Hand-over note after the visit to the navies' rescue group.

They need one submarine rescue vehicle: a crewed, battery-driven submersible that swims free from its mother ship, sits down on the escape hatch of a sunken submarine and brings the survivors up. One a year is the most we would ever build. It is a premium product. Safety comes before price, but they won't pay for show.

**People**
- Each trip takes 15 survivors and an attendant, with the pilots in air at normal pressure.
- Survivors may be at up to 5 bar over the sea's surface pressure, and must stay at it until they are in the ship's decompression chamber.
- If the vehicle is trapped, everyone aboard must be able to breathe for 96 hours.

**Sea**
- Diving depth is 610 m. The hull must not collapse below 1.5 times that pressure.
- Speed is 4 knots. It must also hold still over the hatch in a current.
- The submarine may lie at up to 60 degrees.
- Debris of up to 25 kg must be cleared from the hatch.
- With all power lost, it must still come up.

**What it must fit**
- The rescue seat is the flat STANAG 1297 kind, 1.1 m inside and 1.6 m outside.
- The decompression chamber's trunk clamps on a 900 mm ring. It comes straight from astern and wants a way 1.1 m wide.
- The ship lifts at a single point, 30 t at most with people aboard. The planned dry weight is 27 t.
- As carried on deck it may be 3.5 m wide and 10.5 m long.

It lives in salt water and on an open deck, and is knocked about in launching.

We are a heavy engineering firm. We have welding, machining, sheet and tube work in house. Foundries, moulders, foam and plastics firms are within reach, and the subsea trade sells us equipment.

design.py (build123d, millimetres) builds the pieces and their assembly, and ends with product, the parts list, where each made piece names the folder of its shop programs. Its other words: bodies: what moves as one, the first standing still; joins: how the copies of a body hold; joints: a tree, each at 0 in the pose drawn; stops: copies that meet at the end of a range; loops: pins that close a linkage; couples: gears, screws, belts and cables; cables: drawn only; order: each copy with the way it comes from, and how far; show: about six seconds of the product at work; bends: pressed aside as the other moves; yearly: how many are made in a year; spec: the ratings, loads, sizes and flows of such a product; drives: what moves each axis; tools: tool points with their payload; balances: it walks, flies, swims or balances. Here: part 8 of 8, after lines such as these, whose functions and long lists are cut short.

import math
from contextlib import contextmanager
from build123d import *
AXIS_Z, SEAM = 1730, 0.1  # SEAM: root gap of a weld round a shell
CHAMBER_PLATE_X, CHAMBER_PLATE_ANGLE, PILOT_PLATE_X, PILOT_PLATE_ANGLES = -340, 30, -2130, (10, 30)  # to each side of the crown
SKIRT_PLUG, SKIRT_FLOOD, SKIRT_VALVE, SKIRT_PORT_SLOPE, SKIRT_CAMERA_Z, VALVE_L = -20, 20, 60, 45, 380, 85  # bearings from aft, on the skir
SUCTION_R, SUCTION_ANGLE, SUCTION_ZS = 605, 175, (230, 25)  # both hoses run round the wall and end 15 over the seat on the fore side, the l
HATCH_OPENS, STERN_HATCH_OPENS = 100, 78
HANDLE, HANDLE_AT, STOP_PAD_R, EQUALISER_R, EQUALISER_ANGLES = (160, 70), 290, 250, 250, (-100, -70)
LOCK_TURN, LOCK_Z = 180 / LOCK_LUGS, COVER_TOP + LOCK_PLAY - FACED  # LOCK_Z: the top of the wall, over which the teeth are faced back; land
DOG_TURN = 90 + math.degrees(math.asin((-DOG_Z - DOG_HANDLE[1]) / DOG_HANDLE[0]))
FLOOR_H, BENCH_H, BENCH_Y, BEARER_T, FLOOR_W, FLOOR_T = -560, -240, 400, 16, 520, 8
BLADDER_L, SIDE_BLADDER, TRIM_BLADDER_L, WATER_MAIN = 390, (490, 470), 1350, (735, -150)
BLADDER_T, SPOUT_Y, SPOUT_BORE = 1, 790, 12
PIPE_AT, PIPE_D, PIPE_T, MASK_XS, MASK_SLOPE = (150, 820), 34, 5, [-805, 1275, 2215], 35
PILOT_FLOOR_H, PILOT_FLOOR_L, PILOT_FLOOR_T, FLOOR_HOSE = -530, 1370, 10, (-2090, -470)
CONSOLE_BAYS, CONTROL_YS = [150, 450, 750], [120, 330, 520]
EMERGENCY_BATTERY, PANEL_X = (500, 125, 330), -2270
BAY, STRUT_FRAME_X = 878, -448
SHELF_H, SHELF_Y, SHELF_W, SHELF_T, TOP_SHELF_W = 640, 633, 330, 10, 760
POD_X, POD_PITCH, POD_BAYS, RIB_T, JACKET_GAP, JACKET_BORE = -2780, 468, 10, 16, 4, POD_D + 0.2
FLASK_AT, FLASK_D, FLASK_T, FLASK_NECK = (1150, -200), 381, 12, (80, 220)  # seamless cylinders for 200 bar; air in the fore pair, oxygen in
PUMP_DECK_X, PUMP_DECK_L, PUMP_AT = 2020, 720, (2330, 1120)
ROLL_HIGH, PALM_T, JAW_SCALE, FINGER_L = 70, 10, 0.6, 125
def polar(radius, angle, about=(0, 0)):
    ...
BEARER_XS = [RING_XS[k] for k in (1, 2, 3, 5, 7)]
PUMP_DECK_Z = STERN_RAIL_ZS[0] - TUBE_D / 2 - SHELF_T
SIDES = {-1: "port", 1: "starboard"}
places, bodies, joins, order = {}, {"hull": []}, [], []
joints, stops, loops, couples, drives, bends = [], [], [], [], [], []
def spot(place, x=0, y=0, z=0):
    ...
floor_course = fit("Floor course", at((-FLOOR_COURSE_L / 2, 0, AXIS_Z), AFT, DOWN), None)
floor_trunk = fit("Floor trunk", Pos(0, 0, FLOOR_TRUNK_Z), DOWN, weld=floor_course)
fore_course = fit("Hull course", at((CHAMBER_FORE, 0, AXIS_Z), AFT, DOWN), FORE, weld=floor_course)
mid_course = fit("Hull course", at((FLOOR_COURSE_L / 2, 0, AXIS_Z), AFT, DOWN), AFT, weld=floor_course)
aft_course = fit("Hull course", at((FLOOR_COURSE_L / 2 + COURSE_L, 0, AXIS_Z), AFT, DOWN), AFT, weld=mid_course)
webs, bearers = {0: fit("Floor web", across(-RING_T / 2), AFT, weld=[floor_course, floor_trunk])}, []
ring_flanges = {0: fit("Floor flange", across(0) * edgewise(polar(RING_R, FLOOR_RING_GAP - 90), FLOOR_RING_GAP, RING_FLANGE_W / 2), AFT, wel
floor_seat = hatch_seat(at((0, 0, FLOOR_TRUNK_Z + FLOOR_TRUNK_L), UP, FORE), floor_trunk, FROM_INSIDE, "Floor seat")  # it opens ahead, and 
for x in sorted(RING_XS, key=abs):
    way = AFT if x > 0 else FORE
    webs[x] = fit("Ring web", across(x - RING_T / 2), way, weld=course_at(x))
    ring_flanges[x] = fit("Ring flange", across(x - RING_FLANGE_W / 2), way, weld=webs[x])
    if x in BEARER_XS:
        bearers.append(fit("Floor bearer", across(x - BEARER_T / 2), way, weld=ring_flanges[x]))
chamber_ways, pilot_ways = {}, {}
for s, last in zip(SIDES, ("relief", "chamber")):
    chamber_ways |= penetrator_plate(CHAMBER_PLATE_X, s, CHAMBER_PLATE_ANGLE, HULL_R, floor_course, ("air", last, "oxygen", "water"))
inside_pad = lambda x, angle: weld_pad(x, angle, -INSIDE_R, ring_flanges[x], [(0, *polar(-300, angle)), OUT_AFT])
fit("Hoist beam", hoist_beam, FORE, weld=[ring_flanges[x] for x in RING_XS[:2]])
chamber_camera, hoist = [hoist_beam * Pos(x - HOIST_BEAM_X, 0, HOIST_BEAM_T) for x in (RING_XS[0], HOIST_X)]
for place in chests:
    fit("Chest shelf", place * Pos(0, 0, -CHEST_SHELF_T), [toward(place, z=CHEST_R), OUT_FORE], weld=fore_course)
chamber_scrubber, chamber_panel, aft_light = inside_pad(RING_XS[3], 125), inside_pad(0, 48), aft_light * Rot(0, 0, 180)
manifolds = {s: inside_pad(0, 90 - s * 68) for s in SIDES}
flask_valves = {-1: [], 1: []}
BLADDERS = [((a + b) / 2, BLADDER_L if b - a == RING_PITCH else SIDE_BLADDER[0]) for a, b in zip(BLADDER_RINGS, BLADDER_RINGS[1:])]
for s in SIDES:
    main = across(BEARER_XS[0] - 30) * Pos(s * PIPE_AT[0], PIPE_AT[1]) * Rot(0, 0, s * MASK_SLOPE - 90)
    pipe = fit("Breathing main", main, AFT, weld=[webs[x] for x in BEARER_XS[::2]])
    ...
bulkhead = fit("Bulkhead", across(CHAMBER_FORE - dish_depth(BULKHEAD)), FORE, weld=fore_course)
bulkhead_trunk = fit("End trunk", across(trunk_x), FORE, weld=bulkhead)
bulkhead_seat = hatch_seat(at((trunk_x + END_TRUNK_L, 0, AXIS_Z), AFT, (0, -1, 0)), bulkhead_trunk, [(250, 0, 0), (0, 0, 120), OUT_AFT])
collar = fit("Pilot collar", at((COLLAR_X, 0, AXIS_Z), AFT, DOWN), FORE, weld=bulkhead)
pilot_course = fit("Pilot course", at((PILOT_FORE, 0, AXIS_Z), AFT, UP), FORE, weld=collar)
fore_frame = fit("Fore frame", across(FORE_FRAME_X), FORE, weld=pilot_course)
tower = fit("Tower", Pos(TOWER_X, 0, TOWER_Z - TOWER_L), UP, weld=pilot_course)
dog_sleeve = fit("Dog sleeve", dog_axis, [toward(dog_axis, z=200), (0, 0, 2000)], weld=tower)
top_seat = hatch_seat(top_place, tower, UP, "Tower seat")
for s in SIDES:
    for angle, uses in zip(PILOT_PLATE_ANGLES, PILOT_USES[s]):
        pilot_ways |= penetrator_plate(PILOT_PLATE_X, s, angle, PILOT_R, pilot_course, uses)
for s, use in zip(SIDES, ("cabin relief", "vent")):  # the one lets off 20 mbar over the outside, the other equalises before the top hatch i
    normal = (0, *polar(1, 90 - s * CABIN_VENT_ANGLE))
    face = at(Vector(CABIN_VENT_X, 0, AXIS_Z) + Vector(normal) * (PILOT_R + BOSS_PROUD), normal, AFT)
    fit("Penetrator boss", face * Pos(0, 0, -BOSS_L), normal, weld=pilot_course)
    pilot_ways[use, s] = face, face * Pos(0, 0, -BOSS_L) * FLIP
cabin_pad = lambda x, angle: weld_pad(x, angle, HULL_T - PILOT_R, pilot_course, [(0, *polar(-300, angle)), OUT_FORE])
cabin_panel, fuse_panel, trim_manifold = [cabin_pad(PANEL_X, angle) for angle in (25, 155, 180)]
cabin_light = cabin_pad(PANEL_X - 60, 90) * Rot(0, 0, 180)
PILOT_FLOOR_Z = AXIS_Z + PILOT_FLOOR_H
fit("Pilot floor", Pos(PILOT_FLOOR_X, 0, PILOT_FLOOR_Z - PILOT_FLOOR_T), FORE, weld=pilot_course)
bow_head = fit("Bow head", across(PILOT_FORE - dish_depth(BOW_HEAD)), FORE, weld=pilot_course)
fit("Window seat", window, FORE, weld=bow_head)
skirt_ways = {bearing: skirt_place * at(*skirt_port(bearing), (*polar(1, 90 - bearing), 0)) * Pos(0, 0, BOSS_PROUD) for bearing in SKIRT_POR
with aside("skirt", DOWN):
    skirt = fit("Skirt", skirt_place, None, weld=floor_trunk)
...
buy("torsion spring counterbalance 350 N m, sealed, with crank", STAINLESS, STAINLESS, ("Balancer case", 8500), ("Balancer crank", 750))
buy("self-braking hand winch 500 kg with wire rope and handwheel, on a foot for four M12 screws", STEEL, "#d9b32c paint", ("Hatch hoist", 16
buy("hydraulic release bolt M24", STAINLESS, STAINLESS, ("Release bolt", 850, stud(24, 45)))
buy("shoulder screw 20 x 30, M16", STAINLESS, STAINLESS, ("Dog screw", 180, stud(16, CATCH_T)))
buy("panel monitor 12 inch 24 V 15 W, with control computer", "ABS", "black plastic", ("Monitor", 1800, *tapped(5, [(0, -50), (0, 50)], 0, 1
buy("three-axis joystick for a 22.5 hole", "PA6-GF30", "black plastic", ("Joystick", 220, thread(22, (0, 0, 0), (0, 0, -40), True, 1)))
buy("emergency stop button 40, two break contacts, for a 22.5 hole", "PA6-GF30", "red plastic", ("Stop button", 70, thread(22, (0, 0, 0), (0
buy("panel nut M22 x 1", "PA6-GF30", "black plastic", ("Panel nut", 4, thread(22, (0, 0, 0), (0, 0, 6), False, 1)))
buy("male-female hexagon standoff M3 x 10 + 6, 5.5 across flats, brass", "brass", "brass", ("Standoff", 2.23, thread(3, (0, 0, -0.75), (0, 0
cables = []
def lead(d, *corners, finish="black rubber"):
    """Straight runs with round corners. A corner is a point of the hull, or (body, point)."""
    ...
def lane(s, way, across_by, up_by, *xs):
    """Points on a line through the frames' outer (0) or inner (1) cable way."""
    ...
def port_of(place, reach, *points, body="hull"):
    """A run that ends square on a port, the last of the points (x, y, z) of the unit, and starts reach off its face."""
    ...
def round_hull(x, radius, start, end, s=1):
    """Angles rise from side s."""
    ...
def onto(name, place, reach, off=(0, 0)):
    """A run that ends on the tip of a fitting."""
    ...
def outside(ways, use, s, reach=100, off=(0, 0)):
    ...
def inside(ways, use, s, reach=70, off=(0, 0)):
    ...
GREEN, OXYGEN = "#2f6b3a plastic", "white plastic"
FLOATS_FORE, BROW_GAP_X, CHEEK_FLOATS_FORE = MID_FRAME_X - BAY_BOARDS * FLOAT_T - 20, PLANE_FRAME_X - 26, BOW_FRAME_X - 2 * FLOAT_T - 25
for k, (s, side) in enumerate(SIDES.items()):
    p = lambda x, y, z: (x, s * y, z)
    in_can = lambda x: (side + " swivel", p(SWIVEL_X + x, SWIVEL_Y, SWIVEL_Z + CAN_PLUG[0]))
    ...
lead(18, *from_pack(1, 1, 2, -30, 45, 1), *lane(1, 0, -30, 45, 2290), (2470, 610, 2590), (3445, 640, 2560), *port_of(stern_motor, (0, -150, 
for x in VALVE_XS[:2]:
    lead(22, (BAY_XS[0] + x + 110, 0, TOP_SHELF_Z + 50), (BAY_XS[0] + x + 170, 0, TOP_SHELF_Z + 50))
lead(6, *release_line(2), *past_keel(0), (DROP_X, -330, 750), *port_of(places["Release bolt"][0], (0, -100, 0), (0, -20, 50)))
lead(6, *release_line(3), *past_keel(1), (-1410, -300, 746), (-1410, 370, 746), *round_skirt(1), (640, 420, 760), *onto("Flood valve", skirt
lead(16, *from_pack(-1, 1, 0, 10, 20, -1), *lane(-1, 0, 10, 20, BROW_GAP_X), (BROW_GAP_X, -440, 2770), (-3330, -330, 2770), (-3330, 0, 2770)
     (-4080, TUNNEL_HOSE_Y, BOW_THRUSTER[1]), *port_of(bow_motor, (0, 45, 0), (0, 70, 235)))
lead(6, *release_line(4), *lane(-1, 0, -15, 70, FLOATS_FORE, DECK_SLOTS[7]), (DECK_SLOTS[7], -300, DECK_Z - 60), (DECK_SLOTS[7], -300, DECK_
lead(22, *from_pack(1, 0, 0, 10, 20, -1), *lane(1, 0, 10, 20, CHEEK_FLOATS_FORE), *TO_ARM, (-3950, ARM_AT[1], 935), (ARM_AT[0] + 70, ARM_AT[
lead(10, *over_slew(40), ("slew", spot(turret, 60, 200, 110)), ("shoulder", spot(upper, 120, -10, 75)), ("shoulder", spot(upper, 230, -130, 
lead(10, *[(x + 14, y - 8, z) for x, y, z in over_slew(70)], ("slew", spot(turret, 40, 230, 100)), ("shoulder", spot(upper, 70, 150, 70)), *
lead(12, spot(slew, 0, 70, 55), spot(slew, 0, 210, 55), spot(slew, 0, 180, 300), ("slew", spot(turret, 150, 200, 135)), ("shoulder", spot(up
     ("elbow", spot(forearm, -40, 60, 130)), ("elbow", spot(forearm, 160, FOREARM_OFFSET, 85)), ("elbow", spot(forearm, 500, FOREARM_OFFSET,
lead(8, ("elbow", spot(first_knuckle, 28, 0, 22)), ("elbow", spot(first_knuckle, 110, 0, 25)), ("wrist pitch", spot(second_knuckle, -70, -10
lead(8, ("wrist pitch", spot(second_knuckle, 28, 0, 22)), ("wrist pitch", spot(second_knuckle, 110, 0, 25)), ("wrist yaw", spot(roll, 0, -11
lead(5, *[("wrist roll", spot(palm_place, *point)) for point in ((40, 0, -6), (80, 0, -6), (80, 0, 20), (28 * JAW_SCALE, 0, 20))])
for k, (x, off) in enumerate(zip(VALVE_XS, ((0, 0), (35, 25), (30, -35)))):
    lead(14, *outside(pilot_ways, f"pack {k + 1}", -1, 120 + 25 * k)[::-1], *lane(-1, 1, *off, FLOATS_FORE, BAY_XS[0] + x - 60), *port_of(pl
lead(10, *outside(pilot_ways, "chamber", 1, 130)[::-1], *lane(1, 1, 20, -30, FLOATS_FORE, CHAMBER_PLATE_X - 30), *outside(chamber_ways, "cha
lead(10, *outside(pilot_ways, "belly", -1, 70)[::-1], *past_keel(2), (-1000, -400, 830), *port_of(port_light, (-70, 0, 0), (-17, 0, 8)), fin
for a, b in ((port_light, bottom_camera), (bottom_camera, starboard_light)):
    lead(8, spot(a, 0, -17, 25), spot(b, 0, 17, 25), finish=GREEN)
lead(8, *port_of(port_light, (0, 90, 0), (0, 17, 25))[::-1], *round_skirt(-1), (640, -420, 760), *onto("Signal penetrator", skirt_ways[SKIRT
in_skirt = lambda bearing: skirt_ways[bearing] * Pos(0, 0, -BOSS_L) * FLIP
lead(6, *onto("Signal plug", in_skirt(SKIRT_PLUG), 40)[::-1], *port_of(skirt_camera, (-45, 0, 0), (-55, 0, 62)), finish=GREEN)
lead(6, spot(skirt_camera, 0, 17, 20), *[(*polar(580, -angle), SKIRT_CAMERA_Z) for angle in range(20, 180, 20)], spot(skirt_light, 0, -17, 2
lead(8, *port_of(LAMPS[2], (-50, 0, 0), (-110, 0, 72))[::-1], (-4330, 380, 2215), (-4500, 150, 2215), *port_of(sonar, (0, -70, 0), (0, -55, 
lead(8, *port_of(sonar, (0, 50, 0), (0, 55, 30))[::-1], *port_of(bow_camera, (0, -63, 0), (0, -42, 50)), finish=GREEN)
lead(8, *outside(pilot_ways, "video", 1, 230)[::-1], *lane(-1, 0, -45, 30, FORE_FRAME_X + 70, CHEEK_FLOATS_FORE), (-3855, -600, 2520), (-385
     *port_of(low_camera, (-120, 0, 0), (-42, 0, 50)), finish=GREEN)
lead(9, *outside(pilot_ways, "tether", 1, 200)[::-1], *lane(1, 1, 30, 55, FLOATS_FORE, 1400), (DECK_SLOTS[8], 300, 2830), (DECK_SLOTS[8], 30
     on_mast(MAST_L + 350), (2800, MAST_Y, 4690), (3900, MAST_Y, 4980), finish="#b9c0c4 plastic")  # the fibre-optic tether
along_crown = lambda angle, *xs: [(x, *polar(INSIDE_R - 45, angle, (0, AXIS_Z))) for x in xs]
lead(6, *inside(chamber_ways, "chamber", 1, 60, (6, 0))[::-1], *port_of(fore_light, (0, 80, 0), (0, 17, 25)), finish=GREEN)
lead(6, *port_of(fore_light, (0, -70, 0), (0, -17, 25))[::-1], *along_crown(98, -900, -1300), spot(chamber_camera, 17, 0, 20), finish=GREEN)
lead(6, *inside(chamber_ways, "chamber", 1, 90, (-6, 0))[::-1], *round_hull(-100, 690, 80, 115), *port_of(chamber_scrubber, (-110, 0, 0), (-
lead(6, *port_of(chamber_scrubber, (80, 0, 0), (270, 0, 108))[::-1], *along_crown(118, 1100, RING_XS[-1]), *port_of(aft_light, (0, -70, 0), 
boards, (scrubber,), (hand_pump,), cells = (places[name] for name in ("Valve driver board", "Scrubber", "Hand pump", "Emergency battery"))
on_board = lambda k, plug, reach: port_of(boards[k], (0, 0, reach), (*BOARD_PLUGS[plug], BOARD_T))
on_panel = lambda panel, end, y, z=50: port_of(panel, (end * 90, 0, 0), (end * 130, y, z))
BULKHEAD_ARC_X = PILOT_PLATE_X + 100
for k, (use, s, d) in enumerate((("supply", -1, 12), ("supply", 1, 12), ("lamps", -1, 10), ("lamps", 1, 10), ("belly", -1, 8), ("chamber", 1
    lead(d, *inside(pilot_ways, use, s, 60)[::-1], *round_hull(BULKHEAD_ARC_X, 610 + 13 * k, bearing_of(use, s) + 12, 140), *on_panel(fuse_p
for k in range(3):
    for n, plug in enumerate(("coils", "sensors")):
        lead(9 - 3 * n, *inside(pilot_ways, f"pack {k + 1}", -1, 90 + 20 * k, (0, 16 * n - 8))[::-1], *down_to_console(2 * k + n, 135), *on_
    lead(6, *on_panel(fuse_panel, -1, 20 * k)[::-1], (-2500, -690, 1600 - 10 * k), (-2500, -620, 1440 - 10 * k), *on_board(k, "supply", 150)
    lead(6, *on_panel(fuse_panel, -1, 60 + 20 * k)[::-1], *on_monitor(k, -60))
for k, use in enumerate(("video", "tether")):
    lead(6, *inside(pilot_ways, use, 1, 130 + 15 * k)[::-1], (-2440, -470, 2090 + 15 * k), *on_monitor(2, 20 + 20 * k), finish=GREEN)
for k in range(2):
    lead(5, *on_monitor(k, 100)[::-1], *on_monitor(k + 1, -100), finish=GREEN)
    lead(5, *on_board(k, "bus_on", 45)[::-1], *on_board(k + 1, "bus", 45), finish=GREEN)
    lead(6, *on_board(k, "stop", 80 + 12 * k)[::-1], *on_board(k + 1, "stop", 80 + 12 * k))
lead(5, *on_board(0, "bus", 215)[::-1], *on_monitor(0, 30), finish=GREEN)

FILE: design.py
for k, (plug, finish) in enumerate((("bus_on", GREEN), ("stop", "black rubber"))):
    lead(5, *on_board(2, plug, 120)[::-1], (-2480, -640, 1470 + 10 * k), (-2480, -700, 1620), *on_panel(fuse_panel, -1, -40 - 20 * k), finish=finish)
for k, plug, y in zip(range(3), ("stick", "stick", "stop"), CONTROL_YS):
    lead(5, *port_of(on_console(4, 60, y), (0, 0, -25), (0, 0, -40))[::-1], *on_board(k, plug, 60))
terminal = lambda k, y: port_of(cells[k], (0, 0, 60), (EMERGENCY_BATTERY[0] / 2 - 30, y, EMERGENCY_BATTERY[2] + 16))
lead(10, *terminal(0, -30)[::-1], *terminal(1, 30))
for k, (y, finish) in enumerate(((30, "red plastic"), (-30, "black rubber"))):
    lead(8, *terminal(k, y)[::-1], (-2860, 732 - 12 * k, AXIS_Z - 64), *round_hull(BULKHEAD_ARC_X + 15, 735 - 12 * k, -5, 140), *on_panel(fuse_panel, 1, -60 - 20 * k), finish=finish)
lead(6, *port_of(scrubber, (70, 0, 0), (145, 40, 60))[::-1], *round_hull(BULKHEAD_ARC_X + 15, 705, -20, 140), *on_panel(fuse_panel, 1, -100))
lead(6, spot(cabin_light, 0, -17, 25), *round_hull(PANEL_X - 60, 730, 105, 135), spot(fuse_panel, -60, -120, 30))
lead(16, *inside(pilot_ways, "releases", -1, 100)[::-1], *round_hull(PILOT_PLATE_X + 30, 570, 140, 205), *port_of(hand_pump, (90, 0, 0), (85, 0, 130)))

# Air, oxygen and sea water, and the rope that lifts the floor hatch with 2.7 kN
for s in SIDES:
    p, low = lambda x, y, z: (x, s * y, z), AXIS_Z + FLASK_AT[1]
    from_pump = lambda x: [p(PUMP_AT[0] + x, y, PUMP_DECK_Z + SHELF_T + 100) for y in (PUMP_AT[1] - 85, 940)]
    to_plate = lambda use, x, h: [*round_hull(x, 940, 0, 52, s), p(STRUT_FRAME_X - 40, 590, AXIS_Z + h), p(STRUT_FRAME_X + 45, 590, AXIS_Z + h), *outside(chamber_ways, use, s, 90)]
    for k, (use, valve, finish) in enumerate(zip(("air", "oxygen"), flask_valves[s], (BLUE, OXYGEN))):
        x = spot(valve, z=45)[0]
        lead(12, p(x, FLASK_AT[0] - 22, low), p(x, 1040, low), p(-600 + 45 * k, 930, low), *to_plate(use, -600 + 45 * k, 900 - 30 * k), finish=finish)
        lead(12, *inside(chamber_ways, use, s, 70 + 20 * k)[::-1], *(round_hull(-260, 690 - 20 * k, 100, 62) if s < 0 else []), *on_panel(chamber_panel, -1, 60 * s + 30 * k - 15), finish=finish)
        if s > 0:
            h = AXIS_Z - 55 + 15 * k
            lead(10, p(x, FLASK_AT[0], low + 22), p(x, FLASK_AT[0], low + 90), p(-660, 925, h), p(-1900, 925, h), *round_hull(-2110 + 35 * k, 850, 0, 42), *outside(pilot_ways, use, 1, 70), finish=finish)
            lead(10, *inside(pilot_ways, use, 1, 50)[::-1], *on_panel(cabin_panel, 1, -60 + 30 * k), finish=finish)
    lead(24, *from_pump(-85), p(1950, 930, 1490), p(1540, 890, 1440), p(1530, 690, 1090), p(1530, 600, 880), p(700, 620, 890), *onto("Hull union", skirt_ways[s * SKIRT_VALVE], 145))
    round_wall = [(*polar(SUCTION_R, s * angle), SUCTION_ZS[0]) for angle in range(SKIRT_VALVE + 10, SUCTION_ANGLE - 10, 20)]
    lead(24, *onto("Stop valve", in_skirt(s * SKIRT_VALVE), 70)[::-1], *round_wall, *[(*polar(SUCTION_R, s * SUCTION_ANGLE), z) for z in SUCTION_ZS])
    lead(20, *from_pump(-50), p(2250, 945, AXIS_Z - 20), p(-560, 945, AXIS_Z - 20), *to_plate("water", -720, 835)[1:])
    lead(20, *inside(chamber_ways, "water", s, 80)[::-1], *on_panel(manifolds[s], -1, 0, 45))
    for k, (x, _) in enumerate(BLADDERS):
        start, h = 36 * (k - 3), AXIS_Z + WATER_MAIN[1] + 25 * k
        lead(16, spot(manifolds[s], start, -s * 55, 45), p(start, WATER_MAIN[0], AXIS_Z + 160), p(start, WATER_MAIN[0], h), p(x, WATER_MAIN[0], h), p(x, SPOUT_Y, AXIS_Z + BENCH_H - 5))
lead(16, *port_of(places["Sea pump"][0], (0, 70, 0), (20, 55, 100))[::-1], (2350, -965, AXIS_Z - 50), (-1900, -950, AXIS_Z - 50), *round_hull(-2110, 860, 0, 42, -1), *outside(pilot_ways, "water", -1, 70))
lead(16, *inside(pilot_ways, "water", -1, 60)[::-1], *round_hull(PILOT_PLATE_X + 75, 620, 140, 162), *on_panel(trim_manifold, 1, 0, 45))
lead(16, spot(trim_manifold, 100, 55, 45), (FLOOR_HOSE[0], -620, AXIS_Z - 300), (*FLOOR_HOSE, PILOT_FLOOR_Z + 120), (*FLOOR_HOSE, PILOT_FLOOR_Z - PILOT_FLOOR_T - 3))
lead(12, *on_panel(cabin_panel, 1, 30)[::-1], *inside(pilot_ways, "blow", 1, 90), finish=BLUE)
lead(12, *outside(pilot_ways, "blow", 1, 150)[::-1], *lane(1, 0, 25, 65, FLOATS_FORE, -740), *onto("Tank valve", tank_valves[1], 70), finish=BLUE)
to_middle = lambda s: [spot(tank_valves[s], 0, -s * 20, 45), (STRUT_FRAME_X - 29, s * 400, 2695), (STRUT_FRAME_X - 7, s * 160, 2760)]
lead(12, *to_middle(1), *to_middle(-1)[::-1], finish=BLUE)
lead(12, *on_panel(chamber_panel, -1, 100)[::-1], *along_crown(65, -480, -1190), (-1190, PIPE_AT[0], AXIS_Z + PIPE_AT[1]), (BEARER_XS[0] - 30, PIPE_AT[0], AXIS_Z + PIPE_AT[1]), finish=BLUE)
lead(16, *[(BEARER_XS[-1] + x, s * PIPE_AT[0], AXIS_Z + PIPE_AT[1]) for x, s in ((30, -1), (130, -1), (130, 1), (30, 1))], finish=BLUE)
lead(8, *on_panel(chamber_panel, 1, 0)[::-1], *round_hull(230, 690, 70, 110), *port_of(chamber_scrubber, (-110, 0, 0), (-200, 30, 108)), finish=OXYGEN)
lead(5, spot(hoist, 85, 0, 235), ("floor hatch lock", spot(places["Hatch handle"][1], 0, HANDLE[1], RIB_T / 2)), finish="steel")

product = {
    "name": "Submarine rescue vehicle",
    "yearly": 1,
    "pieces": pieces,
    "bodies": bodies,
    "joins": joins,
    "joints": joints,
    "stops": stops,
    "loops": loops,
    "couples": couples,
    "bends": bends,
    "drives": drives,
    "tools": [{"on": "Fixed finger-1", "at": spot(jaw, z=FINGER_L - 10), "payload_kg": 25}],  # the arm's; the chamber carries 15 people for as much ballast water
    "balances": True,  # it swims
    "cables": cables,
    "order": order,
    "show": [
        {"move": {"port main propeller": 720, "starboard main propeller": -720, "port swivel": 18, "starboard swivel": 18, "port plane": -20, "starboard plane": -20, "port tilt": -60,
                  "port side propeller": 720, "starboard side propeller": 720}, "seconds": 1.5},
        {"move": {"port main propeller": 1080, "starboard main propeller": -1080, "port swivel": -18, "starboard swivel": -18, "port plane": 20, "starboard plane": 20, "port tilt": 30, "starboard tilt": 90,
                  "port side propeller": 1440, "starboard side propeller": 1440, "bow propeller": 720, "stern propeller": 720, "port trim": -600, "starboard trim": -600}, "seconds": 1.5},
        {"move": {"slew": 30, "shoulder": -35, "elbow": 70, "wrist pitch": -45, "wrist yaw": 25, "wrist roll": 90, "jaw": 45}, "seconds": 1.3},
        {"move": {"slew": -10, "shoulder": 15, "elbow": 20, "wrist pitch": 10, "wrist yaw": -15, "wrist roll": 0, "jaw": 0}, "seconds": 1.2},
        {"move": {"top dog": DOG_TURN, "stern hatch lock": LOCK_TURN, "floor hatch lock": LOCK_TURN}, "seconds": 0.5},
        {"move": {"top hatch": HATCH_OPENS, "stern hatch": STERN_HATCH_OPENS, "floor hatch": HATCH_OPENS}, "seconds": 1},
    ],
    "spec": {"grams": 27000000, "size": [None, 3500, None]},  # as planned. With syntactic foam it is 28.4 t dry, and 29.8 t with crew and ballast water
}
